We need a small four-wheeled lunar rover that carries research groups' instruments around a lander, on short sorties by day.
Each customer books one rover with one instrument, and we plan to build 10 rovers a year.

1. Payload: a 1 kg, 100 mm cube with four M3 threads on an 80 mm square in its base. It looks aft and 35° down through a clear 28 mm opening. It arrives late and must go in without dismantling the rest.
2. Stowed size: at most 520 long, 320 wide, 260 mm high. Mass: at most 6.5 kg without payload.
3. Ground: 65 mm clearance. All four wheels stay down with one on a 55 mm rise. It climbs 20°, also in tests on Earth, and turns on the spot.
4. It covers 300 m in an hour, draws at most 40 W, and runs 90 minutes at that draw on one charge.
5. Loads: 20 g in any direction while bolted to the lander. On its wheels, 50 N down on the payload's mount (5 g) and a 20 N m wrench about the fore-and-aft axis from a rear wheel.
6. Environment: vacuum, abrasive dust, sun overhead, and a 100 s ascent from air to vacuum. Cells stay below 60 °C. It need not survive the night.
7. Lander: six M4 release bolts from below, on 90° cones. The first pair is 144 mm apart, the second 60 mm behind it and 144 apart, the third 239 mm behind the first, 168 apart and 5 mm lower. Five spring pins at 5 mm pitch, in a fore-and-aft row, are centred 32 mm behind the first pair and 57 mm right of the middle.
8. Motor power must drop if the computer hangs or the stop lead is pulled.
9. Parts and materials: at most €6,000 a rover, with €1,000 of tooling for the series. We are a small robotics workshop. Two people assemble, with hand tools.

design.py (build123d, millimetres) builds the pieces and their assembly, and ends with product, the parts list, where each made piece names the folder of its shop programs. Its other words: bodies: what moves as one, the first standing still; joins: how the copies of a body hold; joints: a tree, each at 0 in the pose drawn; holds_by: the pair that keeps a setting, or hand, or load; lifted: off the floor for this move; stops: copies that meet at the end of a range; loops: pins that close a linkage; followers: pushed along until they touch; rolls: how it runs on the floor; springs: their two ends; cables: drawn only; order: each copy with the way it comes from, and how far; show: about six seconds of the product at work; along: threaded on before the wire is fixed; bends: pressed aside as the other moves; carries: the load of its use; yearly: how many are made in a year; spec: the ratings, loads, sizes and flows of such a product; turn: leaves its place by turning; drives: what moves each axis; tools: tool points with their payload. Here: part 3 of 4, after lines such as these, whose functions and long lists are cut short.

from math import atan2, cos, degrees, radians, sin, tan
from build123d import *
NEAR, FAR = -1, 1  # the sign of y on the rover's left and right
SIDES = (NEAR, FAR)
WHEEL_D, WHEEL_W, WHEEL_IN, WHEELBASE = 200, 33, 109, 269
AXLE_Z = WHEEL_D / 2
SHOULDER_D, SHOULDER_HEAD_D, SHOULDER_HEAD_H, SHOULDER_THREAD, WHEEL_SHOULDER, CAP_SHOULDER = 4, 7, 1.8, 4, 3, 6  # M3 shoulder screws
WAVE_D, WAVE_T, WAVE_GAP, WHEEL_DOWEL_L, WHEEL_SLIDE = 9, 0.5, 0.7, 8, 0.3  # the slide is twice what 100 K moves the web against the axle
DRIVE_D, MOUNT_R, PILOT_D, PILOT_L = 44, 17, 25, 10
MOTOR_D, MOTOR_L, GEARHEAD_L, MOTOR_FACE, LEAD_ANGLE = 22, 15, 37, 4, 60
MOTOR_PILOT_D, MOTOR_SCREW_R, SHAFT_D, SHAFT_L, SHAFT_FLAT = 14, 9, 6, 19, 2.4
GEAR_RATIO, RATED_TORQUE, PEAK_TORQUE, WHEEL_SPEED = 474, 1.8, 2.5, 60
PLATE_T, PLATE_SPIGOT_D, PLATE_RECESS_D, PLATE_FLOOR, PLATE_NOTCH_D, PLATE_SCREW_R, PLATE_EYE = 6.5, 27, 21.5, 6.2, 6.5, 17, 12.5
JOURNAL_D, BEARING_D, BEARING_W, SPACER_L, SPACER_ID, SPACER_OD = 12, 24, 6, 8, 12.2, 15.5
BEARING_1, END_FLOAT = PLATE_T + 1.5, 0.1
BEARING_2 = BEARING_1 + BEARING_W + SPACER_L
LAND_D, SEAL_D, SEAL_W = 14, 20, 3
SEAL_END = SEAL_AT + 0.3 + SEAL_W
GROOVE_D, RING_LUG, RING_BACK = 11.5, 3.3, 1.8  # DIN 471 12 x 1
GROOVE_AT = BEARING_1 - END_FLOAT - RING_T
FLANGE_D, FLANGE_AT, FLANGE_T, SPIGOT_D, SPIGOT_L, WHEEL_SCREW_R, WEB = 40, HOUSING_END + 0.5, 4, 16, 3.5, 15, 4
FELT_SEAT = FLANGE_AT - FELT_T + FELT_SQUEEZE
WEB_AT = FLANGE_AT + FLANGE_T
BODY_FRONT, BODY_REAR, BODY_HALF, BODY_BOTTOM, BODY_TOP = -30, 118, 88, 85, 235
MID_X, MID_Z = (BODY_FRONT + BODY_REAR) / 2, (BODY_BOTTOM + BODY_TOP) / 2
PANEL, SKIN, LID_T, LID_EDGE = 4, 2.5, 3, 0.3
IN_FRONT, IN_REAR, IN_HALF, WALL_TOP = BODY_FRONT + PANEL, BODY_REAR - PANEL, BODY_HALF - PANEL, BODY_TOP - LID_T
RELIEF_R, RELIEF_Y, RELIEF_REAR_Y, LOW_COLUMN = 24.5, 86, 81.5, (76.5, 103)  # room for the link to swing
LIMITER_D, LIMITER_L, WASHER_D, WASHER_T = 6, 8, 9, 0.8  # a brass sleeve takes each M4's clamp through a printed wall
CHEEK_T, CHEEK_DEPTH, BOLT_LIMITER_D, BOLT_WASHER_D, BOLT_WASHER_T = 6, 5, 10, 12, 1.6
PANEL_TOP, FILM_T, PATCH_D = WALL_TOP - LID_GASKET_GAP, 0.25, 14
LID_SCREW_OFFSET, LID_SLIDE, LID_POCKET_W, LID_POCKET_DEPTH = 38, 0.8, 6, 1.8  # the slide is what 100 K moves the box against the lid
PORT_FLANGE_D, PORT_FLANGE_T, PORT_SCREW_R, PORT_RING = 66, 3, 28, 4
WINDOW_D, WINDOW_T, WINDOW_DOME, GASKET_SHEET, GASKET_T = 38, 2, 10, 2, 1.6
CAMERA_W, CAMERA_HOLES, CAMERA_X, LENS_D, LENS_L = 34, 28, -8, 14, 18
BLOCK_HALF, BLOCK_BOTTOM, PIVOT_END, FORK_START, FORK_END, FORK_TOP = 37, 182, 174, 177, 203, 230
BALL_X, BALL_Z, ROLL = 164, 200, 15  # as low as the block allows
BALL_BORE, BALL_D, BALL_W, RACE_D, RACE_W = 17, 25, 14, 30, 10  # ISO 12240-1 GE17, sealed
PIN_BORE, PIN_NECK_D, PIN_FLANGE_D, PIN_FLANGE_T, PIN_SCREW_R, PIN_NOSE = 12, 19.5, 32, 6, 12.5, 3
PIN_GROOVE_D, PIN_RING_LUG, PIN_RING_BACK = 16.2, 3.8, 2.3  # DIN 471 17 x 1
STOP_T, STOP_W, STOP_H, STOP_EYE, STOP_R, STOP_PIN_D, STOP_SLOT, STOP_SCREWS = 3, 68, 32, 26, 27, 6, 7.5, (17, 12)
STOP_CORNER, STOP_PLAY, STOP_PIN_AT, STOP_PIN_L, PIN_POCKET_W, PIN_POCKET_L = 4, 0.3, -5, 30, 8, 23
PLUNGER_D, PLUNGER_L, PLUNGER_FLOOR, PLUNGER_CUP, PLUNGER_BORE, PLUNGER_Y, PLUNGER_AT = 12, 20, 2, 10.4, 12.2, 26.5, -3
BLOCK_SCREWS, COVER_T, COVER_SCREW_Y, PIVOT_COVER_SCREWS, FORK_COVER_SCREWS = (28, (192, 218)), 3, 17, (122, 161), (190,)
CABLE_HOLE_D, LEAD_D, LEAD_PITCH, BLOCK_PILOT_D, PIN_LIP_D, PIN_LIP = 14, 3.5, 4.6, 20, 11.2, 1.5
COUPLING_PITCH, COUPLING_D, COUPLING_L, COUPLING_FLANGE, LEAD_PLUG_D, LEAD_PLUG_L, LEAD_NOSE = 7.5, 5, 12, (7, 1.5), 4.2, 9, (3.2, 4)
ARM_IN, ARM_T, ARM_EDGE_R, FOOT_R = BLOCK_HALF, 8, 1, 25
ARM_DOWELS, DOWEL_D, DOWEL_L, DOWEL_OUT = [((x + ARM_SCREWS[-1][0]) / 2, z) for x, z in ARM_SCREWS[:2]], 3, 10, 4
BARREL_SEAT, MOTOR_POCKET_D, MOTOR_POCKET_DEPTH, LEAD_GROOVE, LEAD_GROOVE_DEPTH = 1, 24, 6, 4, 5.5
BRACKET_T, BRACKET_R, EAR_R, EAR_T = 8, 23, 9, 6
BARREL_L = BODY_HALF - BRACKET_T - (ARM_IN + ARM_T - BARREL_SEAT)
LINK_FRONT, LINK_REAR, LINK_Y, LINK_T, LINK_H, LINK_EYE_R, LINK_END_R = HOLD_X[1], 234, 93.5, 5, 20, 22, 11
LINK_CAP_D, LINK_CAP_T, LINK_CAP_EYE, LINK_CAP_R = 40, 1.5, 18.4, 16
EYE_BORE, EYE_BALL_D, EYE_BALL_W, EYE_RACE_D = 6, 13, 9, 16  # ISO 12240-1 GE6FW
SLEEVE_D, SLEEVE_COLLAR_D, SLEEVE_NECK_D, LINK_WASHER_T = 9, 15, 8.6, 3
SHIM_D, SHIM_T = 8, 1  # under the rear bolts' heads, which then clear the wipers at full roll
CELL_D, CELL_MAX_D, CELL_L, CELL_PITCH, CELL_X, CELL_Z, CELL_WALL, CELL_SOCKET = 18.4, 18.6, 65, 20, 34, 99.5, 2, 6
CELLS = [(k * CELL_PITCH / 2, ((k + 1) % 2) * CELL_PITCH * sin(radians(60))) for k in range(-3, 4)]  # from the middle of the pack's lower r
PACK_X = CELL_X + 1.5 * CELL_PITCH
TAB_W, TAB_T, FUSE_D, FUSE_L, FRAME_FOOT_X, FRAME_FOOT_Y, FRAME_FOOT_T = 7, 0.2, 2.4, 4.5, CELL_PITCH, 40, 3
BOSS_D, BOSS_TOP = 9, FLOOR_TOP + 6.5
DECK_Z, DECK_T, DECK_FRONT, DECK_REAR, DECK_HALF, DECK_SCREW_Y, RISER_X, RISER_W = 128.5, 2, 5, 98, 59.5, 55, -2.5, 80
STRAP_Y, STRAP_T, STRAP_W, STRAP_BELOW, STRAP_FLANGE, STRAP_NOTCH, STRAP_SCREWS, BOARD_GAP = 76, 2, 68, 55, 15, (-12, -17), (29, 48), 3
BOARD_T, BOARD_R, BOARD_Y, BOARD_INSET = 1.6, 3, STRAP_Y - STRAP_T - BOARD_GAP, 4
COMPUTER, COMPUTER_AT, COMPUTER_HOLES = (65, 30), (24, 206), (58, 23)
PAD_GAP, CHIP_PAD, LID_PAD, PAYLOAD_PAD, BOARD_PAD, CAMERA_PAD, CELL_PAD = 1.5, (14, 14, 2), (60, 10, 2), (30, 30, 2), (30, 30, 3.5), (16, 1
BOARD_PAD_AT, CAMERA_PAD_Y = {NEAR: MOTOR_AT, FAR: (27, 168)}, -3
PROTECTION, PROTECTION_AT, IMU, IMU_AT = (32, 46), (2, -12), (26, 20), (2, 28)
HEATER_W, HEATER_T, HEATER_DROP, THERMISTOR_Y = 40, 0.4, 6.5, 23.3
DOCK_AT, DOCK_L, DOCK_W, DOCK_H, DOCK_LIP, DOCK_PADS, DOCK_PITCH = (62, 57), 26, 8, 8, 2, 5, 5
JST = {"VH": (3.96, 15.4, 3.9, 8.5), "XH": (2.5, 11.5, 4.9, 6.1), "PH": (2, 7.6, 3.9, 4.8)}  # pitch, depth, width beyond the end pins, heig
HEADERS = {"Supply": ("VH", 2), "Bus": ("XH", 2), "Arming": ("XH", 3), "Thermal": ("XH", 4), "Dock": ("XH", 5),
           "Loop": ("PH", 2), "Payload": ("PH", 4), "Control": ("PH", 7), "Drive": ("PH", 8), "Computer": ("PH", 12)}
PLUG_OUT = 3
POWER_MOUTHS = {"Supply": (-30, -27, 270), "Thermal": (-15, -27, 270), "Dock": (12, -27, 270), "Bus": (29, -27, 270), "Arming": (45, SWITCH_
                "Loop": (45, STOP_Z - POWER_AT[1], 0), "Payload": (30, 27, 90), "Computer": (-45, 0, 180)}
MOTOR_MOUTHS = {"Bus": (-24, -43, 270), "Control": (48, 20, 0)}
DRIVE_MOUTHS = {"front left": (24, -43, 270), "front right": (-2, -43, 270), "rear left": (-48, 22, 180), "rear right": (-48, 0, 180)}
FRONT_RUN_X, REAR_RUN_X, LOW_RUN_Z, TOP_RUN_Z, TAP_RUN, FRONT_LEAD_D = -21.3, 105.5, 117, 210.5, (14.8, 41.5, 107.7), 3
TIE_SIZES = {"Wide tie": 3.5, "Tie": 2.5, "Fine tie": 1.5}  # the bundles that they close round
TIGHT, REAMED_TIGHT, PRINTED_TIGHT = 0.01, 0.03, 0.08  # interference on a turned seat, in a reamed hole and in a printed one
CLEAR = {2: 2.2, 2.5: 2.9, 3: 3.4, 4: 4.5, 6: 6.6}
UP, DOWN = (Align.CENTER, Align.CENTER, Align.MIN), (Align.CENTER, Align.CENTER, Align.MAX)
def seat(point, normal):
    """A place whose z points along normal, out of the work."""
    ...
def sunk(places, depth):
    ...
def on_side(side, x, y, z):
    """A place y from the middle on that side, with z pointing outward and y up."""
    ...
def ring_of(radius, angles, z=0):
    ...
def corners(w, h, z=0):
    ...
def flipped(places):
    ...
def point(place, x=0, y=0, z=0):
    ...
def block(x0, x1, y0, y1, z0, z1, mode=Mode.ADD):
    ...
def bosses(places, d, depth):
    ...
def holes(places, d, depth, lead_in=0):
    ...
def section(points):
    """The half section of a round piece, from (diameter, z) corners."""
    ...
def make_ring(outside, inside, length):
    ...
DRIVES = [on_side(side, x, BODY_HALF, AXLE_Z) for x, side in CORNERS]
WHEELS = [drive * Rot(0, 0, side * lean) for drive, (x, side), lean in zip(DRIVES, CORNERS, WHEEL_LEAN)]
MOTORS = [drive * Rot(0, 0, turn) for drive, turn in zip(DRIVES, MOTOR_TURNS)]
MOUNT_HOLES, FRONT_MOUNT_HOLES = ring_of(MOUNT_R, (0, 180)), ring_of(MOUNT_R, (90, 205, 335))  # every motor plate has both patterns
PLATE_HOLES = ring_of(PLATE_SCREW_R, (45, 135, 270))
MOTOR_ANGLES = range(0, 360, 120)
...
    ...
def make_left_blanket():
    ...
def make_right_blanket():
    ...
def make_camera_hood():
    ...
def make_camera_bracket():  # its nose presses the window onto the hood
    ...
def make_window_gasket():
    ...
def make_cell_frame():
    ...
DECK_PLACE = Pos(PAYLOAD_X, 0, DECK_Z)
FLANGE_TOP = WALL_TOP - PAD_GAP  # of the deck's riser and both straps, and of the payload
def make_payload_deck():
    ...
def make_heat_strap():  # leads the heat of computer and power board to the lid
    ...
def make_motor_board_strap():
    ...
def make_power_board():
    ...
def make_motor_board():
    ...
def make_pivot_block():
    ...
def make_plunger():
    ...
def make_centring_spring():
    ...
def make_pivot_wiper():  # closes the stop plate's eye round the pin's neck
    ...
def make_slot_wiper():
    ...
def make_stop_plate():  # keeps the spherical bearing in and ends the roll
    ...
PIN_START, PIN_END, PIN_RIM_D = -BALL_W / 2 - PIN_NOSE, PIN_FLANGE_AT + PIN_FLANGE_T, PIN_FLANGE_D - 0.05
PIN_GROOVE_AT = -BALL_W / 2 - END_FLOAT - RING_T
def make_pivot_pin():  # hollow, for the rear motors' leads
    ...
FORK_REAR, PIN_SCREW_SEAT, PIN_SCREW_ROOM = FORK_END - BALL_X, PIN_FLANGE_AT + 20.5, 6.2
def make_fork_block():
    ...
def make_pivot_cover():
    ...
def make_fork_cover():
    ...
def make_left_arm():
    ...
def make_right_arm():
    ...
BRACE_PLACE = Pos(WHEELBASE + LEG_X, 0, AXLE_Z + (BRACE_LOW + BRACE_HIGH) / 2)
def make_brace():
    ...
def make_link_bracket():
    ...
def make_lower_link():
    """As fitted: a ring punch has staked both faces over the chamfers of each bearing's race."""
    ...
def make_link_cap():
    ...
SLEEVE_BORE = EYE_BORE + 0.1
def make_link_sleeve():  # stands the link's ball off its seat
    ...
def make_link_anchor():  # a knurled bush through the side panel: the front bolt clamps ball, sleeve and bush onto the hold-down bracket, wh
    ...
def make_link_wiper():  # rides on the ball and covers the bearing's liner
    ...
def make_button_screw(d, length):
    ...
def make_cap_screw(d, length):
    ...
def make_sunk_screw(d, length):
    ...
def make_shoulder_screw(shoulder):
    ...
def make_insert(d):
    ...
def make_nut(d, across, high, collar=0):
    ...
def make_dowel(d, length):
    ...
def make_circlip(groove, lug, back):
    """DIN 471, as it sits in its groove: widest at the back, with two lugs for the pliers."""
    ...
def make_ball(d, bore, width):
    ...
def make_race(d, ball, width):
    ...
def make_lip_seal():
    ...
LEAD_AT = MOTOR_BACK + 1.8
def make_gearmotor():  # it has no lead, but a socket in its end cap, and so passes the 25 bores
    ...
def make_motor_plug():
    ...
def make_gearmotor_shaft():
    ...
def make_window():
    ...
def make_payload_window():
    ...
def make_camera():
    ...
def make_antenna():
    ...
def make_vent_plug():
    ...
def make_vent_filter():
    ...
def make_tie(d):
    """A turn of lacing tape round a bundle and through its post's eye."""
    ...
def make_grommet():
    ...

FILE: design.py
def make_lead_socket():
    with BuildPart() as socket:
        bosses([Pos()], *COUPLING_FLANGE)
        bosses([Pos(0, 0, COUPLING_L)], COUPLING_D, COUPLING_L)
        holes([Pos(0, 0, COUPLING_L)], *LEAD_NOSE)
    return socket.part


def make_lead_plug():  # passes the brace's hole, and the hollow pin beside the other lead
    with BuildPart() as plug:
        bosses([Pos(0, 0, LEAD_PLUG_L)], LEAD_PLUG_D, LEAD_PLUG_L)
        bosses([Pos()], LEAD_NOSE[0] + REAMED_TIGHT, LEAD_NOSE[1])
    return plug.part


def make_lead_seal():
    """Slit, to clip onto the lead; it fills the arm's groove under the barrel's wall."""
    top = ARM_IN + ARM_T - BARREL_SEAT - BODY_HALF
    with BuildPart() as seal:
        block(PILOT_D / 2 + 1, DRIVE_D / 2 - 1, -LEAD_GROOVE / 2 - 0.2, LEAD_GROOVE / 2 + 0.2, top + BARREL_SEAT - LEAD_GROOVE_DEPTH, top)
        holes([seat((DRIVE_D / 2, 0, LEAD_AT), (1, 0, 0))], LEAD_D, DRIVE_D / 2)
    return seal.part


def make_toggle_switch():
    with BuildPart() as switch:
        block(-4, 4, -6.5, 6.5, -PANEL - 10, -PANEL)
        block(-0.4, 0.4, -5, 5, -PANEL - 14, -PANEL - 10)
        bosses([Pos(0, 0, 5)], 6, 5 + PANEL)
        bosses([Pos(0, 0, 14)], 3, 9)
    return switch.part


STOP_NOSE, STOP_TAIL, STOP_THREAD = 8, 13, 6


def make_stop_socket():  # M8 to IEC 61076-2-104; it has no contact of its own, so an empty socket means stop
    with BuildPart() as socket:
        bosses([Pos(0, 0, STOP_NOSE)], 12, STOP_NOSE)
        bosses([Pos()], 8, STOP_TAIL)
        holes([Pos(0, 0, STOP_NOSE)], 8, STOP_THREAD + 0.8)
    return socket.part


def make_shorting_plug():  # closes the stop loop in flight; on the ground the stop button's lead is screwed on in its place
    with BuildPart() as plug:
        Cylinder(5.5, 8, align=UP)
        chamfer(plug.edges().sort_by(Axis.Z)[-1], 1)
        bosses([Pos()], 8, STOP_THREAD)
    return plug.part


def make_dock_contacts():
    with BuildPart() as dock:
        Box(DOCK_L, DOCK_W, DOCK_H, align=UP)
        with Locations((0, 0, SKIN)):
            Box(DOCK_L + 2 * DOCK_LIP, DOCK_W + 2 * DOCK_LIP, DOCK_LIP, align=UP)
        with GridLocations(DOCK_PITCH, 0, DOCK_PADS, 1):
            Cone(DOCK_PITCH / 2 - 0.5, 1, 0.5, align=UP, mode=Mode.SUBTRACT)
    return dock.part


def make_cell():
    with BuildPart() as cell:
        revolve(section([(0, 0), (CELL_D - 0.8, 0), (CELL_D, 0.5), (CELL_D, 63.3), (CELL_D - 0.8, 63.8), (6.6, 63.8), (6.6, CELL_L), (0, CELL_L)]), Axis.Z)
    return cell.part


def make_tab(length):
    with BuildPart() as tab:
        with BuildSketch():
            SlotOverall(length, TAB_W)
        extrude(amount=TAB_T)
    return tab.part


def make_tap_fuse():
    with BuildPart() as fuse:
        Cylinder(FUSE_D / 2, FUSE_L, align=UP)
    return fuse.part


def make_heater():
    """The foil as it lies wrapped round the pack, on all seven cells."""
    bands = []
    for grow in (HEATER_T, 0):
        with BuildSketch() as band:
            Polygon(*[CELLS[k] for k in (0, 6, 5, 1)], align=None)
            offset(amount=HEATER_DROP + grow)
            with Locations(*CELLS):
                Circle(CELL_D / 2 + grow)
        bands.append(band.sketch)
    with BuildPart() as foil:
        with BuildSketch(Plane.XZ):
            add(bands[0])
            add(bands[1], mode=Mode.SUBTRACT)
        extrude(amount=HEATER_W / 2, both=True)
    return foil.part


def make_pad(w, h, thick):
    with BuildPart() as pad:
        Box(w, h, thick, align=UP)
    return pad.part


def make_module(size, screws, blocks):
    """A bought board: its outline, screw holes, and the chips and sockets on it as (x0, x1, y0, y1, z0, z1)."""
    with BuildPart() as module:
        with BuildSketch():
            RectangleRounded(*size, 2)
        extrude(amount=BOARD_T)
        holes(sunk(screws[1], -BOARD_T), CLEAR[screws[0]], BOARD_T)
        for limits in blocks:
            block(*limits)
    return module.part


def make_computer():
    return make_module(COMPUTER, (2.5, corners(*COMPUTER_HOLES)), [(-8, 8, -7, 7, PAD_GAP - BOARD_GAP, 0), (-8, 6, -3, 9, BOARD_T, 3), (10, 22, -2, 9, BOARD_T, 3.6),
                       (-26, -10, -15, -8, BOARD_T, 6.5), (-8, 8, -15, -8, BOARD_T, 6.5), (-32, -26, 1, 8, BOARD_T, 5), (-32, -26, -8, -1, BOARD_T, 5), (28, 31, 3, 6, BOARD_T, 4.5)])


def make_protection_board():
    return make_module(PROTECTION, (3, PROTECTION_HOLES), [(-8, 0, -10, 10, BOARD_T, 4), (9, 15, -10, 10, BOARD_T, 7), (-15, -10, -14, 14, BOARD_T, 7)])


def make_inertial_sensor():
    return make_module(IMU, (3, IMU_HOLES), [(-3, 3, -5, 1, BOARD_T, 3), (-4, 4, 4, 9, BOARD_T, 5.5)])


def header_size(kind):
    family, ways = HEADERS[kind]
    pitch, deep, beyond, high = JST[family]
    return deep, (ways - 1) * pitch + beyond, high


def plug_body(kind, length, mode, tight=0):
    """A plug's section, from inside the header's mouth at x = 0. The rib at each end keeps it out of wider headers."""
    deep, wide, high = header_size(kind)
    block(1.5 - deep, length, 0.8 - wide / 2 - tight, wide / 2 - 0.8 + tight, 0.8, high - 1.4, mode)
    for side in SIDES:
        block(1.5 - deep, length, side * (wide / 2 - 1.8), side * (wide / 2 - 1), high - 1.4, high - 0.7, mode)


def make_header(kind):
    deep, wide, high = header_size(kind)
    with BuildPart() as header:
        block(-deep, 0, -wide / 2, wide / 2, 0, high)
        plug_body(kind, 0, Mode.SUBTRACT)
    return header.part


def make_plug(kind):
    with BuildPart() as plug:
        plug_body(kind, PLUG_OUT, Mode.ADD, 0.03)
    return plug.part


# ---------------------------------------------------------------- the copies
def each(frames, places):
    return [frame * place for frame in frames for place in places]


def up(z):
    return [Pos(0, 0, z)]


def socket_at(board, where):
    return board * Pos(where[0], where[1], BOARD_T) * Rot(0, 0, where[2])


TAB_PLACES = [Pos((a[0] + b[0]) / 2, (a[1] + b[1]) / 2) * Rot(0, 0, 60) for a, b in zip(CELLS[0:6:2], CELLS[1:6:2])]
MOUTHS = [(kind, socket_at(board, where)) for board, mouths in ((POWER_PLACE, POWER_MOUTHS), (MOTOR_PLACE, MOTOR_MOUTHS)) for kind, where in mouths.items()]
MOUTHS += [("Drive", socket_at(MOTOR_PLACE, where)) for where in DRIVE_MOUTHS.values()]
HEADER_AT = {kind: [place for name, place in MOUTHS if name == kind] for kind in HEADERS}
AT = {
    "Wheel": WHEELS,
    "Hub cap": each(WHEELS, up(WEB_AT + WEB)),
    "Wheel dowel": each(WHEELS, ring_of(WHEEL_SCREW_R, DOWEL_ANGLES, WEB_AT + WEB - 0.3 - WHEEL_DOWEL_L)),
    "Wheel washer": each(WHEELS, ring_of(WHEEL_SCREW_R, WHEEL_ANGLES, WEB_AT + WHEEL_SHOULDER - WAVE_GAP)),
    "Wheel screw": each(WHEELS, ring_of(WHEEL_SCREW_R, WHEEL_ANGLES, WEB_AT + WHEEL_SHOULDER)),
    "Hub cap washer": each(WHEELS, ring_of(WHEEL_SCREW_R, CAP_ANGLES, WEB_AT + CAP_SHOULDER - WAVE_GAP)),
    "Hub cap screw": each(WHEELS, ring_of(WHEEL_SCREW_R, CAP_ANGLES, WEB_AT + CAP_SHOULDER)),
    "Bearing": each(DRIVES, up(BEARING_1) + up(BEARING_2)),
    "Motor screw": each(DRIVES, ring_of(MOTOR_SCREW_R, MOTOR_ANGLES, PLATE_FLOOR)),
    "Housing screw": each(DRIVES, flipped(PLATE_HOLES)),
    "Limiter": each(DRIVES[:2], sunk(FRONT_MOUNT_HOLES, LIMITER_L)) + BLOCK_SEATS,
    "Front drive washer": each(DRIVES[:2], flipped(sunk(FRONT_MOUNT_HOLES, LIMITER_L))),
    "Front drive screw": each(DRIVES[:2], flipped(sunk(FRONT_MOUNT_HOLES, LIMITER_L + WASHER_T))),
    "Rear drive screw": each(DRIVES[2:], flipped(sunk(MOUNT_HOLES, BODY_HALF - ARM_IN))),

    "Panel screw": FRONT_BOTTOM + FRONT_COLUMN[NEAR] + FRONT_COLUMN[FAR] + REAR_BOTTOM + REAR_COLUMN[NEAR] + REAR_COLUMN[FAR],
    "Sill screw": SIDE_BOTTOM[NEAR] + SIDE_BOTTOM[FAR],
    "Bracket bolt": sunk(HOLD_BOLTS, -BOLT_WASHER_T),
    "Strap insert": STRAP_SEATS[NEAR] + STRAP_SEATS[FAR],
    "Strap screw": sunk(STRAP_SEATS[NEAR] + STRAP_SEATS[FAR], -STRAP_T),
    "Board pad": [on_wall(side, BOARD_PAD_AT[side], STRAP_Y - STRAP_T) for side in SIDES],
    "Lid pad": [Pos(STRAPS[side].position.X, side * (STRAP_Y - STRAP_FLANGE + LID_PAD[1] / 2), FLANGE_TOP) for side in (FAR, NEAR)]
    + [Pos(RISER_X + DECK_T - STRAP_FLANGE + LID_PAD[1] / 2, 0, FLANGE_TOP) * Rot(0, 0, 90)],
    "Lid screw": each([LID_PLACE], sunk(LID_HOLES, LID_POCKET_DEPTH - LID_T)),
    "Side insert": [place for side in SIDES for place in sunk(FRONT_COLUMN[side] + REAR_COLUMN[side], PANEL) + BOARD_SEATS[side]],
    "Port insert": each([PORT], sunk(PORT_HOLES, -PORT_SEAT)),
    "Port screw": each([PORT], sunk(PORT_HOLES, -PORT_SEAT - 2 * PORT_FLANGE_T)),
    "Camera insert": each([PORT], corners(CAMERA_HOLES, CAMERA_HOLES, CAMERA_AT)),
    "Camera screw": each([PORT], corners(CAMERA_HOLES, CAMERA_HOLES, CAMERA_AT + BOARD_T)),
    "Window gasket": each([PORT], [Pos(0, 0, z - (GASKET_SHEET + GASKET_T) / 2) for z in (WINDOW_AT, BRACKET_NOSE)]),
    "Cell": [seat((PACK_X + x, (-1) ** k * CELL_L / 2, CELL_Z + z), (0, -(-1) ** k, 0)) for k, (x, z) in enumerate(CELLS)],
    "Cell tab": each(PACK, TAB_PLACES),
    "Tap fuse": each(PACK, sunk(TAB_PLACES, -TAB_T)),
    "End tab": each(PACK, [Pos(*CELLS[6])]),
    "Inner screw": sunk(FRAME_SEATS, -FRAME_FOOT_T) + sunk(MODULE_SEATS, -BOARD_T) + sunk(DECK_SEATS, -DECK_T) + sunk(BOARD_SEATS[NEAR] + BOARD_SEATS[FAR], -BOARD_T),
    "Stop plate screw": each([PIVOT_AXIS], sunk(STOP_HOLES, -STOP_AT - STOP_T)),
    "Block washer": sunk(BLOCK_SEATS, -LIMITER_L),
    "Block screw": sunk(BLOCK_SEATS, -LIMITER_L - WASHER_T),
    "Cover screw": sunk(PIVOT_COVER_SEATS + FORK_COVER_SEATS, -COVER_T),
    "Arm screw": sunk(ARM_SEATS + BRACE_SEATS, -ARM_T),
    "Pin screw": each([PIVOT_AXIS], sunk(PIN_HOLES, -PIN_SCREW_SEAT)),
    "Stop pin": each([PIVOT_AXIS], sunk(STOP_PINS, -STOP_PIN_AT)),
    "Link bracket": [Plane(origin=(WHEELBASE, side * (BODY_HALF - BRACKET_T), AXLE_Z), x_dir=(1, 0, 0), z_dir=(0, side, 0)).location for side in SIDES],
    "Link sleeve": sunk(LINK_PINS, LINK_Y - RELIEF_Y),
    "Link shim": sunk(LINK_PINS[2:], -EYE_BALL_W / 2),
    "Link bolt": sunk(LINK_PINS[:2], -EYE_BALL_W / 2) + sunk(LINK_PINS[2:], -EYE_BALL_W / 2 - SHIM_T),
    "Link washer": flipped(sunk(LINK_PINS[2:], LINK_Y - BODY_HALF + BRACKET_T)),
    "Link nut": flipped(sunk(LINK_PINS[2:], LINK_Y - BODY_HALF + BRACKET_T + LINK_WASHER_T)),
    "Link wiper": each(LINK_PINS, up(LINK_T / 2) + flipped(up(-LINK_T / 2))),
    "Link cap screw": each(LINKS, sunk(LINK_CAP_HOLES, -LINK_T / 2 - LINK_CAP_T)),
}


def plug(kind, lead, n=1, across=0):
    """Where the lead leaves plug n of that kind, and its first corner."""
    return [point(HEADER_AT[kind][n - 1], PLUG_OUT + out, across, header_size(kind)[2] / 2 - 0.3) for out in (0, lead)]


def to(start, x=None, y=None, z=None):
    """The point that is reached from start by going to these coordinates."""
    return [old if new is None else new for old, new in zip(start, (x, y, z))]


def mouth(kind, n=1):
    return plug(kind, 0, n)[0]


COMPUTER_Y, TERMINAL_Z, MOTOR_RUN_Z = BOARD_Y - 3.5, BOSS_TOP + 7, 115.5
REAR_SOCKETS = [point(place, z=-COUPLING_FLANGE[1]) for place in COUPLINGS]
# The straight runs of the harness: the wall and the kind of tie, both ends, and how far along them the ties stand
RUNS = {
    "battery": ("front", "Wide tie", (-10.5, -1, LOW_RUN_Z), (-10.5, 58, LOW_RUN_Z), (0.25, 0.83)),
    "sensor": ("front", "Wide tie", (FRONT_RUN_X, 50, 135), (FRONT_RUN_X, 50, 201.5), (0.1, 0.75)),
    "camera": ("front", "Tie", (FRONT_RUN_X, 41, MID_Z), (FRONT_RUN_X, 41, TOP_RUN_Z), (0.25, 0.8)),
    "control": ("front", "Tie", (FRONT_RUN_X, 25, 203), to(mouth("Control"), x=FRONT_RUN_X), (0.08, 0.45, 0.82)),
    "computer": ("front", "Tie", to(mouth("Computer"), x=FRONT_RUN_X), (FRONT_RUN_X, 66, 183.3), (0.5,)),
    "bus right": (FAR, "Wide tie", to(mouth("Bus"), z=LOW_RUN_Z), to(mouth("Bus"), x=REAR_RUN_X, z=LOW_RUN_Z), (0.33,)),
    "bus left": (NEAR, "Wide tie", to(mouth("Bus", 2), x=REAR_RUN_X, z=LOW_RUN_Z), to(mouth("Bus", 2), z=LOW_RUN_Z), (0.67,)),
    "bus": ("rear", "Wide tie", to(mouth("Bus"), x=REAR_RUN_X, z=LOW_RUN_Z), to(mouth("Bus", 2), x=REAR_RUN_X, z=LOW_RUN_Z), (0.15, 0.5, 0.85)),
    "rear left": ("rear", "Wide tie", to(REAR_SOCKETS[0], x=REAR_RUN_X), to(mouth("Drive", 3), x=REAR_RUN_X), (0.68,)),
    "rear right": ("rear", "Wide tie", (REAR_RUN_X, -26, 183), to(mouth("Drive", 4), x=REAR_RUN_X), (0.48,)),
    "antenna": ("rear", "Fine tie", (REAR_RUN_X, -58, TOP_RUN_Z), (REAR_RUN_X, COMPUTER_Y, TOP_RUN_Z), (0.1, 0.58, 0.87)),
    "antenna right": (FAR, "Fine tie", (REAR_RUN_X, COMPUTER_Y, TOP_RUN_Z), (55, COMPUTER_Y, TOP_RUN_Z), (0.5,)),
    "front right": ("floor", "Wide tie", (20.5, 20, MOTOR_RUN_Z), (20.5, -42, MOTOR_RUN_Z), (0.27, 0.78)),
    "front right plug": ("floor", "Wide tie", to(mouth("Drive", 2), y=-42, z=MOTOR_RUN_Z), to(mouth("Drive", 2), z=MOTOR_RUN_Z), (0.5,)),
    **{("taps", side): ("floor", "Wide tie", (75, side * TAP_RUN[1], TAP_RUN[2]), to(TAP_RUN, y=side * TAP_RUN[1]), (0.18, 0.75)) for side in SIDES},
    "taps across": ("floor", "Wide tie", TAP_RUN, to(TAP_RUN, y=-4), (0.59,)),
    "thermal": ("floor", "Tie", (20.5, 49, 105), (20.5, 61, 105), (0.5,)),
}
# Each tie's place has z along the run and y pointing off the wall
TIES = [(wall, kind, Plane(origin=Vector(start) + (along := Vector(end) - Vector(start)) * part, x_dir=WALLS[wall].z_dir.cross(along), z_dir=along).location)
        for wall, kind, start, end, parts in RUNS.values() for part in parts]
AT |= {name: [place for _, kind, place in TIES if kind == name] for name in TIE_SIZES}


def ties_on(wall):
    return [(place, TIE_SIZES[kind]) for host, kind, place in TIES if host == wall]


def copies(part, places):
    return [place * part for place in places]


if __name__ == "__main__":
    insert_m3, washer_m4, wave_washer = make_insert(3), make_ring(WASHER_D, 4.3, WASHER_T), make_ring(WAVE_D, 4.3, WAVE_T)
    assembly = Compound(children=[
        make_floor(),  # Floor-1
        make_front_panel(),  # Front panel-1
        make_rear_panel(),  # Rear panel-1
        make_left_panel(),  # Left panel-1
        make_right_panel(),  # Right panel-1
        FRAME_PLACE * make_top_frame(),  # Top frame-1
        Pos(MID_X, 0, PANEL_TOP) * make_lid_gasket(),  # Lid gasket-1
        LID_PLACE * make_lid(),  # Lid-1
        LID_PLACE * Pos(0, 0, LID_T) * make_radiator_film(),  # Radiator film-1
        BLANKETS["floor"] * make_floor_blanket(),  # Floor blanket-1
        BLANKETS["front"] * make_front_blanket(),  # Front blanket-1
        BLANKETS["rear"] * make_rear_blanket(),  # Rear blanket-1
        BLANKETS[NEAR] * make_left_blanket(),  # Left blanket-1
        BLANKETS[FAR] * make_right_blanket(),  # Right blanket-1
        *copies(make_hold_down_bracket(), HOLDS),  # Hold-down bracket
        *copies(make_button_screw(3, 8), FLOOR_SCREWS),  # Floor screw
        *copies(make_ring(BOLT_LIMITER_D, CLEAR[6], LIMITER_L), sunk(HOLD_BOLTS, LIMITER_L)),  # Bracket limiter
        *copies(make_ring(BOLT_WASHER_D, 6.4, BOLT_WASHER_T), HOLD_BOLTS),  # Bracket washer
        *copies(make_button_screw(6, 20), AT["Bracket bolt"]),  # Bracket bolt
        DOCK * make_dock_contacts(),  # Dock contacts-1
        *copies(make_ring(LIMITER_D, CLEAR[4], LIMITER_L), AT["Limiter"]),  # Limiter
        *copies(insert_m3, FRAME_INSERTS),  # Frame insert
        *copies(insert_m3, FLOOR_INSERTS),  # Floor insert
        *copies(insert_m3, AT["Side insert"]),  # Side insert
        *copies(make_button_screw(3, 10), AT["Panel screw"]),  # Panel screw
        *copies(make_button_screw(3, 12), AT["Sill screw"]),  # Sill screw
        *copies(make_button_screw(3, 10), FRAME_SCREWS),  # Frame screw
        *copies(make_button_screw(3, 8), AT["Lid screw"]),  # Lid screw
        *copies(make_screw_patch(), each([LID_PLACE], sunk(LID_HOLES, -LID_T - FILM_T))),  # Screw patch
        PORT * make_camera_hood(),  # Camera hood-1
        PORT * Pos(0, 0, WINDOW_AT) * make_window(),  # Window-1
        *copies(make_window_gasket(), AT["Window gasket"]),  # Window gasket
        PORT * make_camera_bracket(),  # Camera bracket-1
        PORT * Pos(0, 0, CAMERA_AT) * make_camera(),  # Camera-1
        *copies(make_insert(2.5), AT["Port insert"]),  # Port insert
        *copies(make_button_screw(2.5, 12), AT["Port screw"]),  # Port screw
        *copies(make_insert(2), AT["Camera insert"]),  # Camera insert
        *copies(make_cap_screw(2, 5), AT["Camera screw"]),  # Camera screw
        ANTENNA * make_antenna(),  # Antenna-1
        *copies(make_nut(6, 10, 3), flipped(sunk([ANTENNA], PANEL)) + [SWITCH]),  # Bush nut
        VENT * make_vent_plug(),  # Vent plug-1
        FILTER * make_vent_filter(),  # Vent filter-1
        SWITCH * make_toggle_switch(),  # Arming switch-1
        STOP_SOCKET * make_stop_socket(),  # Stop socket-1
        flipped(sunk([STOP_SOCKET], PANEL))[0] * make_nut(8, 13, 4),  # Socket nut-1
        STOP_SOCKET * Pos(0, 0, STOP_NOSE) * make_shorting_plug(),  # Shorting plug-1
        PAYLOAD_PORT * make_payload_window(),  # Payload window-1
        *copies(make_cell_frame(), PACK),  # Cell frame
        *copies(make_cell(), AT["Cell"]),  # Cell
        *copies(make_ring(CELL_D - 1, 8, 1.2), each(AT["Cell"], up(CELL_L - 1.2))),  # Cell insulator
        *copies(make_tab(CELL_PITCH + TAB_W), AT["Cell tab"]),  # Cell tab
        *copies(make_tab(TAB_W + 2), AT["End tab"]),  # End tab
        *copies(make_tap_fuse(), AT["Tap fuse"]),  # Tap fuse
        Pos(PACK_X, 0, CELL_Z) * make_heater(),  # Heater-1
        *copies(make_pad(4, 4, 2), THERMISTORS),  # Thermistor
        Pos(*PROTECTION_AT, BOSS_TOP) * make_protection_board(),  # Protection board-1
        Pos(*IMU_AT, BOSS_TOP) * make_inertial_sensor(),  # Inertial sensor-1
        DECK_PLACE * make_payload_deck(),  # Payload deck-1
        POWER_PLACE * make_power_board(),  # Power board-1
        MOTOR_PLACE * make_motor_board(),  # Motor board-1
        *copies(make_header("Supply"), HEADER_AT["Supply"]),  # Supply header
        *copies(make_plug("Supply"), HEADER_AT["Supply"]),  # Supply plug
        *copies(make_header("Bus"), HEADER_AT["Bus"]),  # Bus header
        *copies(make_plug("Bus"), HEADER_AT["Bus"]),  # Bus plug
        *copies(make_header("Arming"), HEADER_AT["Arming"]),  # Arming header
        *copies(make_plug("Arming"), HEADER_AT["Arming"]),  # Arming plug
        *copies(make_header("Thermal"), HEADER_AT["Thermal"]),  # Thermal header
        *copies(make_plug("Thermal"), HEADER_AT["Thermal"]),  # Thermal plug
        *copies(make_header("Dock"), HEADER_AT["Dock"]),  # Dock header
        *copies(make_plug("Dock"), HEADER_AT["Dock"]),  # Dock plug
        *copies(make_header("Loop"), HEADER_AT["Loop"]),  # Loop header
        *copies(make_plug("Loop"), HEADER_AT["Loop"]),  # Loop plug
        *copies(make_header("Payload"), HEADER_AT["Payload"]),  # Payload header
        *copies(make_header("Control"), HEADER_AT["Control"]),  # Control header
        *copies(make_plug("Control"), HEADER_AT["Control"]),  # Control plug
        *copies(make_header("Drive"), HEADER_AT["Drive"]),  # Drive header
        *copies(make_plug("Drive"), HEADER_AT["Drive"]),  # Drive plug
        *copies(make_header("Computer"), HEADER_AT["Computer"]),  # Computer header
        *copies(make_plug("Computer"), HEADER_AT["Computer"]),  # Computer plug
        *copies(make_button_screw(3, 8), AT["Inner screw"]),  # Inner screw
        *copies(make_tie(TIE_SIZES["Wide tie"]), AT["Wide tie"]),  # Wide tie
        *copies(make_tie(TIE_SIZES["Tie"]), AT["Tie"]),  # Tie
        *copies(make_tie(TIE_SIZES["Fine tie"]), AT["Fine tie"]),  # Fine tie
        STRAPS[FAR] * make_heat_strap(),  # Heat strap-1
        STRAPS[NEAR] * make_motor_board_strap(),  # Motor board strap-1
        *copies(insert_m3, AT["Strap insert"]),  # Strap insert
        *copies(make_button_screw(3, 8), AT["Strap screw"]),  # Strap screw
        STRAPS[FAR] * Pos(0, 0, STRAP_T) * make_pad(*CHIP_PAD),  # Thermal pad-1
        *copies(make_pad(*BOARD_PAD), AT["Board pad"]),  # Board pad
        *copies(make_pad(*LID_PAD), AT["Lid pad"]),  # Lid pad
        seat((RISER_X, CAMERA_PAD_Y, MID_Z), (-1, 0, 0)) * make_pad(*CAMERA_PAD),  # Camera pad-1
        Pos(PACK_X, 0, DECK_Z - CELL_PAD[2]) * make_pad(*CELL_PAD),  # Cell pad-1
        LID_PLACE * Pos(0, 0, -PAYLOAD_PAD[2]) * make_pad(*PAYLOAD_PAD),  # Payload pad-1
        COMPUTER_PLACE * make_computer(),  # Computer-1
        *copies(make_insert(2.5), COMPUTER_SEATS),  # Computer insert
        *copies(make_ring(5, 2.7, BOARD_GAP), sunk(COMPUTER_SEATS, -STRAP_T)),  # Computer spacer
        *copies(make_button_screw(2.5, 12), sunk(COMPUTER_SEATS, -STRAP_T - BOARD_GAP - BOARD_T)),  # Computer screw
        *copies(make_wheel(), WHEELS),  # Wheel
        *copies(make_hub_cap(), AT["Hub cap"]),  # Hub cap
        *copies(make_dowel(DOWEL_D, WHEEL_DOWEL_L), AT["Wheel dowel"]),  # Wheel dowel
        *copies(wave_washer, AT["Wheel washer"]),  # Wheel washer
        *copies(make_shoulder_screw(WHEEL_SHOULDER), AT["Wheel screw"]),  # Wheel screw
        *copies(wave_washer, AT["Hub cap washer"]),  # Hub cap washer
        *copies(make_shoulder_screw(CAP_SHOULDER), AT["Hub cap screw"]),  # Hub cap screw
        *copies(make_axle(), WHEELS),  # Axle
        *copies(make_bearing_housing(), DRIVES),  # Bearing housing
        *copies(make_ring(15.8, JOURNAL_D, BEARING_W), AT["Bearing"]),  # Bearing inner ring
        *copies(make_ring(BEARING_D, 16.4, BEARING_W), AT["Bearing"]),  # Bearing outer ring
        *copies(make_bearing_spacer(), each(DRIVES, up(BEARING_1 + BEARING_W))),  # Bearing spacer
        *copies(make_ring(BEARING_D - 0.4, BEARING_D - 4, SPACER_L), each(DRIVES, up(BEARING_1 + BEARING_W))),  # Wave spring
        *copies(make_circlip(GROOVE_D, RING_LUG, RING_BACK), each(DRIVES, up(GROOVE_AT))),  # Axle ring
        *copies(make_lip_seal(), each(DRIVES, up(SEAL_END - SEAL_W))),  # Lip seal
        *copies(make_felt_ring(), each(DRIVES, up(FELT_SEAT))),  # Felt ring
        *copies(make_motor_plate(), DRIVES),  # Motor plate
        *copies(make_gearmotor(), MOTORS),  # Gearmotor
        *copies(make_gearmotor_shaft(), WHEELS),  # Gearmotor shaft
        *copies(make_motor_plug(), MOTORS),  # Motor plug
        *copies(make_sunk_screw(2, 5), AT["Motor screw"]),  # Motor screw
        *copies(make_sunk_screw(3, 12), AT["Housing screw"]),  # Housing screw
        *copies(washer_m4, AT["Front drive washer"]),  # Front drive washer
        *copies(make_button_screw(4, 16), AT["Front drive screw"]),  # Front drive screw
        *copies(make_sunk_screw(4, 60), AT["Rear drive screw"]),  # Rear drive screw
        *copies(make_motor_barrel(), each(DRIVES[2:], up(-BRACKET_T - BARREL_L))),  # Motor barrel
        *copies(make_link_bracket(), AT["Link bracket"]),  # Link bracket
        PIVOT_AXIS * make_pivot_block(),  # Pivot block-1
        *copies(make_plunger(), PLUNGERS),  # Plunger
        *copies(make_centring_spring(), sunk(PLUNGERS, -PLUNGER_FLOOR)),  # Centring spring
        *copies(washer_m4, AT["Block washer"]),  # Block washer
        *copies(make_cap_screw(4, 16), AT["Block screw"]),  # Block screw
        Pos(BALL_X, 0, WALL_TOP) * make_pivot_cover(),  # Pivot cover-1
        PIVOT_AXIS * make_race(RACE_D, BALL_D, RACE_W),  # Pivot race-1
        PIVOT_AXIS * make_ball(BALL_D, BALL_BORE, BALL_W),  # Pivot ball-1
        PIVOT_AXIS * Pos(0, 0, STOP_AT) * make_stop_plate(),  # Stop plate-1
        *copies(make_button_screw(3, 8), AT["Stop plate screw"]),  # Stop plate screw
        PIVOT_AXIS * Pos(0, 0, STOP_AT + STOP_T) * make_pivot_wiper(),  # Pivot wiper-1
        *copies(make_slot_wiper(), [PIVOT_AXIS * Pos(0, 0, STOP_AT + STOP_T) * Rot(0, 0, turn) for turn in (0, 180)]),  # Slot wiper
        PIVOT_AXIS * make_pivot_pin(),  # Pivot pin-1
        PIVOT_AXIS * Pos(0, 0, PIN_GROOVE_AT) * make_circlip(PIN_GROOVE_D, PIN_RING_LUG, PIN_RING_BACK),  # Pivot ring-1
        PIVOT_AXIS * Pos(0, 0, PIN_START + PIN_LIP) * make_ring(PIN_BORE + PRINTED_TIGHT, PIN_BORE - 2, PIN_END - PIN_START - PIN_LIP - 0.5),  # Pin liner-1
        PIVOT_AXIS * Pos(0, 0, FORK_REAR) * make_grommet(),  # Grommet-1
        *copies(make_lead_socket(), COUPLINGS),  # Lead socket
        *copies(make_lead_plug(), sunk(COUPLINGS, -COUPLING_L)),  # Lead plug
        *copies(make_lead_seal(), MOTORS[2:]),  # Lead seal
        PIVOT_AXIS * make_fork_block(),  # Fork block-1
        *copies(make_dowel(DOWEL_D, DOWEL_L), sunk(DOWEL_SEATS, DOWEL_L - DOWEL_OUT)),  # Arm dowel
        *copies(make_dowel(STOP_PIN_D, STOP_PIN_L), AT["Stop pin"]),  # Stop pin
        *copies(make_cap_screw(3, 20), AT["Pin screw"]),  # Pin screw
        Pos(BALL_X, 0, FORK_TOP) * make_fork_cover(),  # Fork cover-1
        *copies(make_sunk_screw(3, 8), AT["Cover screw"]),  # Cover screw
        on_side(NEAR, WHEELBASE, ARM_IN, AXLE_Z) * make_left_arm(),  # Left arm-1
        on_side(FAR, WHEELBASE, ARM_IN, AXLE_Z) * make_right_arm(),  # Right arm-1
        BRACE_PLACE * make_brace(),  # Brace-1
        *copies(insert_m3, BRACE_SEATS),  # Brace insert
        *copies(make_button_screw(3, 14), AT["Arm screw"]),  # Arm screw
        *copies(make_lower_link(), LINKS),  # Lower link
        *copies(make_link_cap(), sunk(LINKS, -LINK_T / 2)),  # Link cap
        *copies(make_button_screw(3, 6), AT["Link cap screw"]),  # Link cap screw
        *copies(make_race(EYE_RACE_D, EYE_BALL_D, LINK_T), LINK_PINS),  # Link race
        *copies(make_ball(EYE_BALL_D, EYE_BORE, EYE_BALL_W), LINK_PINS),  # Link ball
        *copies(make_link_sleeve(), AT["Link sleeve"]),  # Link sleeve
        *copies(make_link_anchor(), ANCHORS),  # Link anchor
        *copies(make_link_wiper(), AT["Link wiper"]),  # Link wiper
        *copies(make_ring(SHIM_D, SLEEVE_BORE, SHIM_T), AT["Link shim"]),  # Link shim
        *copies(make_button_screw(6, 30), AT["Link bolt"]),  # Link bolt
        *copies(make_ring(17, 6.4, LINK_WASHER_T), AT["Link washer"]),  # Link washer
        *copies(make_nut(6, 10, 5.2, 1.8), AT["Link nut"]),  # Link nut
    ])


# ---------------------------------------------------------------- the product
def named(name, *numbers):
    return [f"{name}-{n}" for n in numbers]


def span(name, first, last):
    return named(name, *range(first, last + 1))


def of_drive(k, **counts):
    """The copies that belong to drive k (0 to 3), given how many of each piece a drive has."""
    return [copy for name, count in counts.items() for copy in span(name.replace("_", " "), k * count + 1, (k + 1) * count)]


def made(name, material, finish, **more):
    return {name: {"folder": name.lower().replace(" ", "_").replace("-", "_"), "material": material, "finish": finish, **more}}


def standard(size, *names, **more):
    stainless = {"finish": "stainless steel"} if size.startswith("ISO") else {}
    return {name: {"bought": size, **stainless, **more} for name in names}


def unit(what, finish, material, **grams):
    return {name.replace("_", " "): {"bought": what, "finish": finish, "material": material, "grams": g} for name, g in grams.items()}


def thread(d, pitch, place, start, end, male=False):
    return {"male": male, "d": d, "pitch": pitch, "from": point(place, z=start), "to": point(place, z=end)}


ALUMINIUM, SHEET, STAINLESS = "aluminium 6061-T6", "aluminium 5052-H32", "stainless steel 303"
LIGHT, GREY, BLACK, MIRROR = "#cfd0d2 plastic", "#64666a plastic", "#17181a plastic", "#dfe2e6 plastic"
PIECES = {
    **made("Floor", "PA12", LIGHT), **made("Front panel", "PA12", LIGHT), **made("Rear panel", "PA12", LIGHT),
    **made("Left panel", "PA12", LIGHT), **made("Right panel", "PA12", LIGHT), **made("Top frame", "PA12", LIGHT),

    **made("Lid", ALUMINIUM, "#e4e5e7 paint"), **made("Lid gasket", "foam", "#303030 foam"), **made("Radiator film", "PET", MIRROR), **made("Screw patch", "PET", MIRROR),
    **made("Hold-down bracket", ALUMINIUM, "aluminium"), **made("Motor board strap", SHEET, "aluminium"), **made("Slot wiper", "foam", "#303030 foam"),
    **{name: piece for wall in ("Floor", "Front", "Rear", "Left", "Right") for name, piece in made(f"{wall} blanket", "foam", "#c9a43a foam").items()},
    **made("Camera hood", "PA12", BLACK), **made("Camera bracket", "PA12", BLACK), **made("Window gasket", "silicone", "black rubber"),
    **made("Cell frame", "PA12", BLACK), **made("Payload deck", SHEET, "aluminium"), **made("Heat strap", SHEET, "aluminium"),
    **made("Power board", "FR4", "green plastic"), **made("Motor board", "FR4", "green plastic"),
    **made("Wheel", "PA12", GREY), **made("Hub cap", "PA12", "#3a3b3e plastic"), **made("Axle", STAINLESS, "stainless steel"),
    **made("Bearing housing", ALUMINIUM, "#1c1d1f anodised"), **made("Motor plate", ALUMINIUM, "aluminium"),
    **made("Bearing spacer", STAINLESS, "stainless steel"), **made("Felt ring", "felt", "#c9b46a felt"),
    **made("Motor barrel", ALUMINIUM, "#1c1d1f anodised"), **made("Link bracket", ALUMINIUM, "aluminium"),
    **made("Pivot block", ALUMINIUM, "#1c1d1f anodised"), **made("Fork block", ALUMINIUM, "#1c1d1f anodised"), **made("Brace", "PA12", BLACK),
    **made("Plunger", "phosphor bronze", "bronze"), **made("Centring spring", "stainless steel 304", "stainless steel"),
    **made("Pivot wiper", "felt", "#303030 felt"), **made("Link wiper", "felt", "#303030 felt"), **made("Link anchor", "brass C360", "brass"),
    **made("Pivot cover", SHEET, "aluminium"), **made("Fork cover", SHEET, "aluminium"),
    **made("Stop plate", "stainless steel 304", "stainless steel"), **made("Pivot pin", STAINLESS, "stainless steel"),
    **made("Left arm", ALUMINIUM, "aluminium"), **made("Right arm", ALUMINIUM, "aluminium"),
    **made("Lower link", ALUMINIUM, "#74767a anodised"), **made("Link cap", SHEET, "#54565a anodised"), **made("Link sleeve", STAINLESS, "stainless steel"),
    **standard("INSERT M3x6", "Floor insert", "Side insert", "Frame insert", "Brace insert", "Strap insert"),
    **standard("INSERT M2.5x6", "Port insert", "Computer insert"), **standard("INSERT M2x4", "Camera insert"),
    **standard("ISO7380 M3x6", "Link cap screw"), **standard("ISO7380 M3x8", "Inner screw", "Stop plate screw", "Lid screw", "Floor screw", "Strap screw"),
    **standard("ISO7380 M3x10", "Panel screw", "Frame screw"), **standard("ISO7380 M3x12", "Sill screw"), **standard("ISO7380 M3x14", "Arm screw"),
    **standard("ISO7380 M2.5x12", "Port screw", "Computer screw"), **standard("ISO7380 M4x16", "Front drive screw"), **standard("ISO7380 M6x30", "Link bolt"),
    **standard("ISO4762 M2x5", "Camera screw"), **standard("ISO4762 M4x16", "Block screw"), **standard("ISO4762 M3x20", "Pin screw"), **standard("ISO10642 M2x5", "Motor screw"),
    **standard("ISO10642 M3x8", "Cover screw"), **standard("ISO10642 M3x12", "Housing screw"), **standard("ISO7380 M6x20", "Bracket bolt"), **standard("ISO7089 M6", "Bracket washer"),
    **standard("ISO2338 3x8", "Wheel dowel"), **standard("DIN137 M4", "Wheel washer", "Hub cap washer", finish="blackened steel"),
    **unit(f"low-head socket shoulder screw M3, shoulder {SHOULDER_D} x {WHEEL_SHOULDER}", "stainless steel", "stainless steel 304", Wheel_screw=0.9),
    **unit(f"low-head socket shoulder screw M3, shoulder {SHOULDER_D} x {CAP_SHOULDER}", "stainless steel", "stainless steel 304", Hub_cap_screw=1.2),
    **standard("ISO10642 M4x60", "Rear drive screw"), **standard("ISO7089 M4", "Front drive washer", "Block washer"),
    **standard("ISO7040 M6", "Link nut"), **standard("ISO4035 M6x0.75", "Bush nut"), **standard("ISO4035 M8x1", "Socket nut"),
    **standard("ISO2338 6x30", "Stop pin"), **standard("ISO2338 3x10", "Arm dowel"), **standard("BEARING 6901", "Bearing inner ring", "Bearing outer ring"),
    **unit("lithium-ion cell 18650, 3.6 V 3.35 Ah, sleeved steel can", "#35b050 paint", "steel DC01", Cell=47),
    **unit("sealed M8 panel socket, A-coded, 3 ways, 3 A, IP67", "nickel", "brass C360", Stop_socket=6),
    **unit("sealed M8 shorting plug, A-coded, screw-locking, IP67", "nickel", "brass C360", Shorting_plug=5),
    **unit("sealed target block for spring pins, 5 gold pads at 5 mm, 2 A each, with lead", "black plastic", "PA6", Dock_contacts=3),
    **unit("knurled compression limiter for M4, 6 x 4.5 x 8", "brass", "brass C360", Limiter=0.8),
    **unit("knurled compression limiter for M6, 10 x 6.6 x 8", "brass", "brass C360", Bracket_limiter=3),
    **unit(f"brushless DC gear motor 24 V 6 W, 22 mm, Hall sensors, 8-way socket, planetary gearhead {GEAR_RATIO}:1, {RATED_TORQUE} N m", "stainless steel", "stainless steel 304",
           Gearmotor=118, Gearmotor_shaft=5),
    **unit("keyed two-row plug, 1 mm pitch, 8 ways, 1 A, moulded on its lead", "black plastic", "PA6", Motor_plug=0.3),
    **unit("spherical plain bearing GE17UK-2RS, PTFE lined, sealed on both sides", "steel", "bearing steel 100Cr6", Pivot_race=23, Pivot_ball=25),
    **unit("spherical plain bearing GE6FW, PTFE lined", "steel", "bearing steel 100Cr6", Link_race=3, Link_ball=6),
    **unit("heavy washer DIN 7349 M6, 6.4 x 17 x 3", "stainless steel", "stainless steel 304", Link_washer=4.6), **unit("shim ring 6.1 x 8 x 1", "stainless steel", "stainless steel 304", Link_shim=0.2),
    **unit("spring-loaded PTFE lip seal 14 x 20 x 3", "white plastic", "PTFE", Lip_seal=0.7),
    **unit("crest-to-crest wave spring for a 24 bore, free height 12.5, 50 N at 8", "stainless steel", "stainless spring steel 301", Wave_spring=1.6),
    **unit("circlip DIN 471 12 x 1", "stainless steel", "stainless spring steel 301", Axle_ring=0.5),
    **unit("circlip DIN 471 17 x 1", "stainless steel", "stainless spring steel 301", Pivot_ring=0.8),
    **unit("PTFE tube 12 x 10, 27 long, as a cable bush", "white plastic", "PTFE", Pin_liner=2),
    **unit("split sealing grommet for two 3.5 mm cables in a 14 mm hole", "black rubber", "silicone", Grommet=1.4),
    **unit("sealed nano circular bulkhead socket, keyed, 8 ways, 1 A, with lead", "stainless steel", "stainless steel 304", Lead_socket=1.2),
    **unit("sealed nano circular plug, keyed, 8 ways, 1 A", "stainless steel", "stainless steel 304", Lead_plug=0.7),
    **unit("slit cable seal for a 3.5 mm lead in a 4 mm groove", "black rubber", "silicone", Lead_seal=0.1),
    **unit("self-adhesive fish-paper insulating ring 17.4 x 8", "#2f6b4f card", "card", Cell_insulator=0.2),
    **unit("domed fused silica window 38 x 2", "clear", "glass", Window=7), **unit("flat fused silica window 38 x 2", "clear", "glass", Payload_window=5),
    **unit("camera module 5 MP, 5 V 1 W, with M12 lens", "black plastic", "FR4", Camera=14),
    **unit("2.4 GHz whip antenna on a bulkhead elbow, with coaxial lead", "black plastic", "ABS", Antenna=6),
    **unit("sintered vent filter 4 x 5", "#404040 steel", "sintered stainless steel", Vent_plug=0.3),
    **unit("sintered vent filter disc 38 x 1.5, 20 micron, 35% open", "#707070 steel", "sintered stainless steel", Vent_filter=8.7),
    **unit("polyester lacing tape 2.4 x 0.4, tied", "black plastic", "PET", Wide_tie=0.03, Tie=0.03, Fine_tie=0.02),
    **unit("sleeved in-line fuse 1 A 125 V, 2.4 x 4.5, with solder ends", "#d8c060 plastic", "copper", Tap_fuse=0.1),
    **unit("sealed toggle switch 30 V DC 5 A", "stainless steel", "PA6", Arming_switch=6),
    **unit("nickel-plated cell tab 7 x 27 x 0.2", "nickel", "steel DC01", Cell_tab=0.3), **unit("nickel-plated solder tab 7 x 9 x 0.2", "nickel", "steel DC01", End_tab=0.1),
    **unit("polyimide foil heater 30 V 10 W, self-adhesive, with thermostat (closes at 0 C, opens at 10 C) and thermal fuse", "#c8781e plastic", "polyimide", Heater=5),
    **unit("7S protection board 25.2 V 5 A with balancer and thermistor input", "#1d4f9c plastic", "FR4", Protection_board=14),
    **unit("NTC thermistor 10 k, epoxy coated", "black plastic", "epoxy", Thermistor=0.1),
    **unit("inertial sensor module, 6 axes, 3.3 V", "#1d4f9c plastic", "FR4", Inertial_sensor=3),
    **unit("single-board computer 65 x 30, 5 V 3 W, with 802.11n radio", "#1d6b3a plastic", "FR4", Computer=14),
    **unit("spacer 5 x 2.7 x 3", "aluminium", ALUMINIUM, Computer_spacer=0.1),
}
for name, (w, h, thick) in dict(Thermal_pad=CHIP_PAD, Lid_pad=LID_PAD, Payload_pad=PAYLOAD_PAD, Board_pad=BOARD_PAD, Camera_pad=CAMERA_PAD, Cell_pad=CELL_PAD).items():
    PIECES |= unit(f"soft insulating thermal gap pad {w} x {h} x {thick}, 6 W/m K, adhesive on one side", "#7a8fb0 rubber", "silicone", **{name: round(0.003 * w * h * thick, 1)})
for name, shoulder in (("Wheel screw", WHEEL_SHOULDER), ("Hub cap screw", CAP_SHOULDER)):
    PIECES[name]["threads"] = [thread(3, 0.5, Pos(), -shoulder, -shoulder - SHOULDER_THREAD, True)]
for kind, (family, ways) in HEADERS.items():
    rating, grams = {"VH": (10, 0.6), "XH": (3, 0.2), "PH": (2, 0.1)}[family]  # amperes, and grams a way
    PIECES |= unit(f"JST {family} side-entry header, {ways} ways, {rating} A", "white plastic", "PA6", **{f"{kind}_header": round(grams * ways, 1)})
    if kind != "Payload":  # the payload brings its own plug
        PIECES |= unit(f"JST {family} keyed plug, {ways} ways, {rating} A", "white plastic", "PA6", **{f"{kind}_plug": round(grams * ways, 1)})
PIECES["Gearmotor"]["threads"] = [thread(2, 0.4, hole, MOTOR_FACE, MOTOR_FACE - 4) for hole in ring_of(MOTOR_SCREW_R, range(0, 360, 60))]
PIECES["Antenna"]["threads"] = [thread(6, 0.75, Pos(), -1, -PANEL - 5, True)]
PIECES["Arming switch"]["threads"] = [thread(6, 0.75, Pos(), 5, -PANEL, True)]
PIECES["Stop socket"]["threads"] = [thread(8, 1, Pos(), -1, -STOP_TAIL, True), thread(8, 1, Pos(), STOP_NOSE, STOP_NOSE - STOP_THREAD - 0.8)]
PIECES["Shorting plug"]["threads"] = [thread(8, 1, Pos(), 0, -STOP_THREAD, True)]
PIECES["Lower link"]["set"] = True
for thin in ("Axle ring", "Pivot ring", "Lip seal", "Heater"):
    PIECES[thin]["flexible"] = True

WHEEL_NAMES = ["front left wheel", "front right wheel", "rear left wheel", "rear right wheel"]
LINK_NAMES, PLUNGER_NAMES = ["left link", "right link"], ["left plunger", "right plunger"]
TURNING = dict(Wheel=1, Hub_cap=1, Wheel_dowel=2, Wheel_washer=4, Wheel_screw=4, Hub_cap_washer=2, Hub_cap_screw=2,
               Axle=1, Bearing_inner_ring=2, Bearing_spacer=1, Axle_ring=1, Gearmotor_shaft=1)
STANDING = dict(Bearing_housing=1, Bearing_outer_ring=2, Wave_spring=1, Lip_seal=1, Felt_ring=1, Motor_plate=1, Gearmotor=1, Motor_plug=1, Motor_screw=3, Housing_screw=3)
BODIES = {
    "body": ["Floor-1"],
    "fork": ["Fork block-1", "Pivot pin-1", "Pivot ball-1", "Pivot ring-1", "Pin liner-1", "Grommet-1", *span("Lead seal", 1, 2), "Fork cover-1", "Left arm-1", "Right arm-1", "Brace-1", *span("Cover screw", 5, 6),
             *span("Arm dowel", 1, 4), *span("Brace insert", 1, 8), *span("Arm screw", 1, 16), *span("Stop pin", 1, 2), *span("Pin screw", 1, 4),
             *span("Motor barrel", 1, 2), *span("Link bracket", 1, 2), *span("Rear drive screw", 1, 4), *of_drive(2, **STANDING), *of_drive(3, **STANDING),
             *span("Link shim", 1, 2), *span("Link washer", 1, 2), *span("Link nut", 1, 2), *[copy for name in ("Link ball", "Link sleeve", "Link bolt") for copy in span(name, 3, 4)]],
    **{name: of_drive(k, **TURNING) for k, name in enumerate(WHEEL_NAMES)},
    **{name: of_drive(k, Lower_link=1, Link_cap=1, Link_cap_screw=2, Link_race=1, Link_wiper=2) + of_drive(k + 2, Link_race=1, Link_wiper=2) for k, name in enumerate(LINK_NAMES)},
    **{name: of_drive(k, Plunger=1, Centring_spring=1) for k, name in enumerate(PLUNGER_NAMES)},
}


def joined(how, host, *guests):
    return [[guest, host, how] for guest in guests]


def on_board(kinds, what):
    """The headers or plugs of these kinds, in the order of their copies."""
    return [f"{kind} {what}-{n + 1}" for kind in kinds for n in range(len(HEADER_AT[kind]))]


PLUGGED = [kind for kind in HEADERS if kind != "Payload"]
POWER_HEADERS = [f"{kind} header-1" for kind in POWER_MOUTHS]
MOTOR_HEADERS = [copy for copy in on_board(HEADERS, "header") if copy not in POWER_HEADERS]
SIDE_PANELS, END_PANELS = ("Left panel-1", "Right panel-1"), ("Front panel-1", "Rear panel-1")
WALL_PIECES = dict(zip(WALLS, ("Floor-1", *END_PANELS, *SIDE_PANELS)))
TIED = {f"{name}-{n}": wall for name in TIE_SIZES for n, wall in enumerate([wall for wall, kind, _ in TIES if kind == name], 1)}
# Every screw without a lock nut goes in with a removable thread locker
JOINS = [
    # The inserts are knurled and melted in
    *joined("press", "Floor-1", *span("Floor insert", 1, len(FLOOR_INSERTS))),
    *joined("press", "Left panel-1", *span("Side insert", 1, 12), *span("Strap insert", 1, 4), *span("Limiter", 1, 3), "Bracket limiter-1", "Link anchor-1"),
    *joined("press", "Right panel-1", *span("Side insert", 13, 24), "Strap insert-5", *span("Computer insert", 1, 4), *span("Limiter", 4, 6), "Bracket limiter-2", "Link anchor-2"),
    *joined("press", "Front panel-1", *span("Port insert", 1, 4)), *joined("press", "Rear panel-1", *span("Limiter", 7, 10)),
    *joined("press", "Top frame-1", *span("Frame insert", 1, len(FRAME_INSERTS))),
    *joined("press", "Camera bracket-1", *span("Camera insert", 1, 4)),
    *joined("press", "Pivot block-1", "Pivot race-1"),  # the race is also shut in by the stop plate
    *joined("press", "Fork block-1", *span("Stop pin", 1, 2), *span("Arm dowel", 1, 4), "Grommet-1"),
    *joined("press", "Brace-1", *span("Brace insert", 1, 8)),
    # Silicone sealant closes every seam of the box against dust, and beds what stands in its walls
    *[join for panel in SIDE_PANELS + END_PANELS for join in joined("glue", panel, "Floor-1", "Top frame-1")],
    *[join for panel in END_PANELS for join in joined("glue", panel, *SIDE_PANELS)],
    *joined("glue", "Left panel-1", "Vent plug-1", "Motor plate-1", *named("Hold-down bracket", 1, 3)),
    *joined("glue", "Right panel-1", "Motor plate-2", *named("Hold-down bracket", 2, 4)), *joined("glue", "Front panel-1", "Camera hood-1"),
    *joined("glue", "Rear panel-1", "Payload window-1", "Vent filter-1", "Pivot block-1"), *joined("glue", "Floor-1", "Dock contacts-1", *span("Hold-down bracket", 1, 4)),
    *[["Lid gasket-1", panel, "glue"] for panel in SIDE_PANELS + END_PANELS],
    ["Floor blanket-1", "Floor-1", "glue"], *[[f"{wall} blanket-1", f"{wall} panel-1", "glue"] for wall in ("Front", "Rear", "Left", "Right")],
    *[[f"Lower link-{k + 1}", race, "stake"] for k in range(2) for race in named("Link race", k + 1, k + 3)],
    *[join for k in range(4) for join in joined("glue", f"Lower link-{k % 2 + 1}", *of_drive(k, Link_wiper=2))],
    *joined("glue", "Stop plate-1", "Pivot wiper-1", *span("Slot wiper", 1, 2)),
    *joined("press", "Pivot pin-1", "Pivot ball-1", "Pin liner-1"), *joined("snap", "Pivot pin-1", "Pivot ring-1"),
    *[join for k in range(4) for join in joined("press", f"Axle-{k + 1}", *of_drive(k, Bearing_inner_ring=2, Wheel_dowel=2)) + joined("snap", f"Axle-{k + 1}", f"Axle ring-{k + 1}")
      + joined("press", f"Bearing housing-{k + 1}", f"Lip seal-{k + 1}") + joined("glue", f"Axle-{k + 1}", f"Gearmotor shaft-{k + 1}")],
    *[[f"Cell-{n}", host, "glue"] for n in range(1, 8) for host in (f"Cell insulator-{n}", f"Cell frame-{1 + n % 2}", "Heater-1")],
    *[[f"Thermistor-{n}", f"Cell-{n}", "glue"] for n in (1, 2)],
    ["Lead seal-1", "Left arm-1", "press"], ["Lead seal-2", "Right arm-1", "press"], *joined("glue", "Pivot block-1", *span("Lead socket", 1, 2)),
    *[join for k in range(3) for join in joined("weld", f"Cell tab-{k + 1}", *named("Cell", 2 * k + 1, 2 * k + 2)) + joined("weld", f"Cell tab-{k + 4}", *named("Cell", 7 - 2 * k, 6 - 2 * k))],
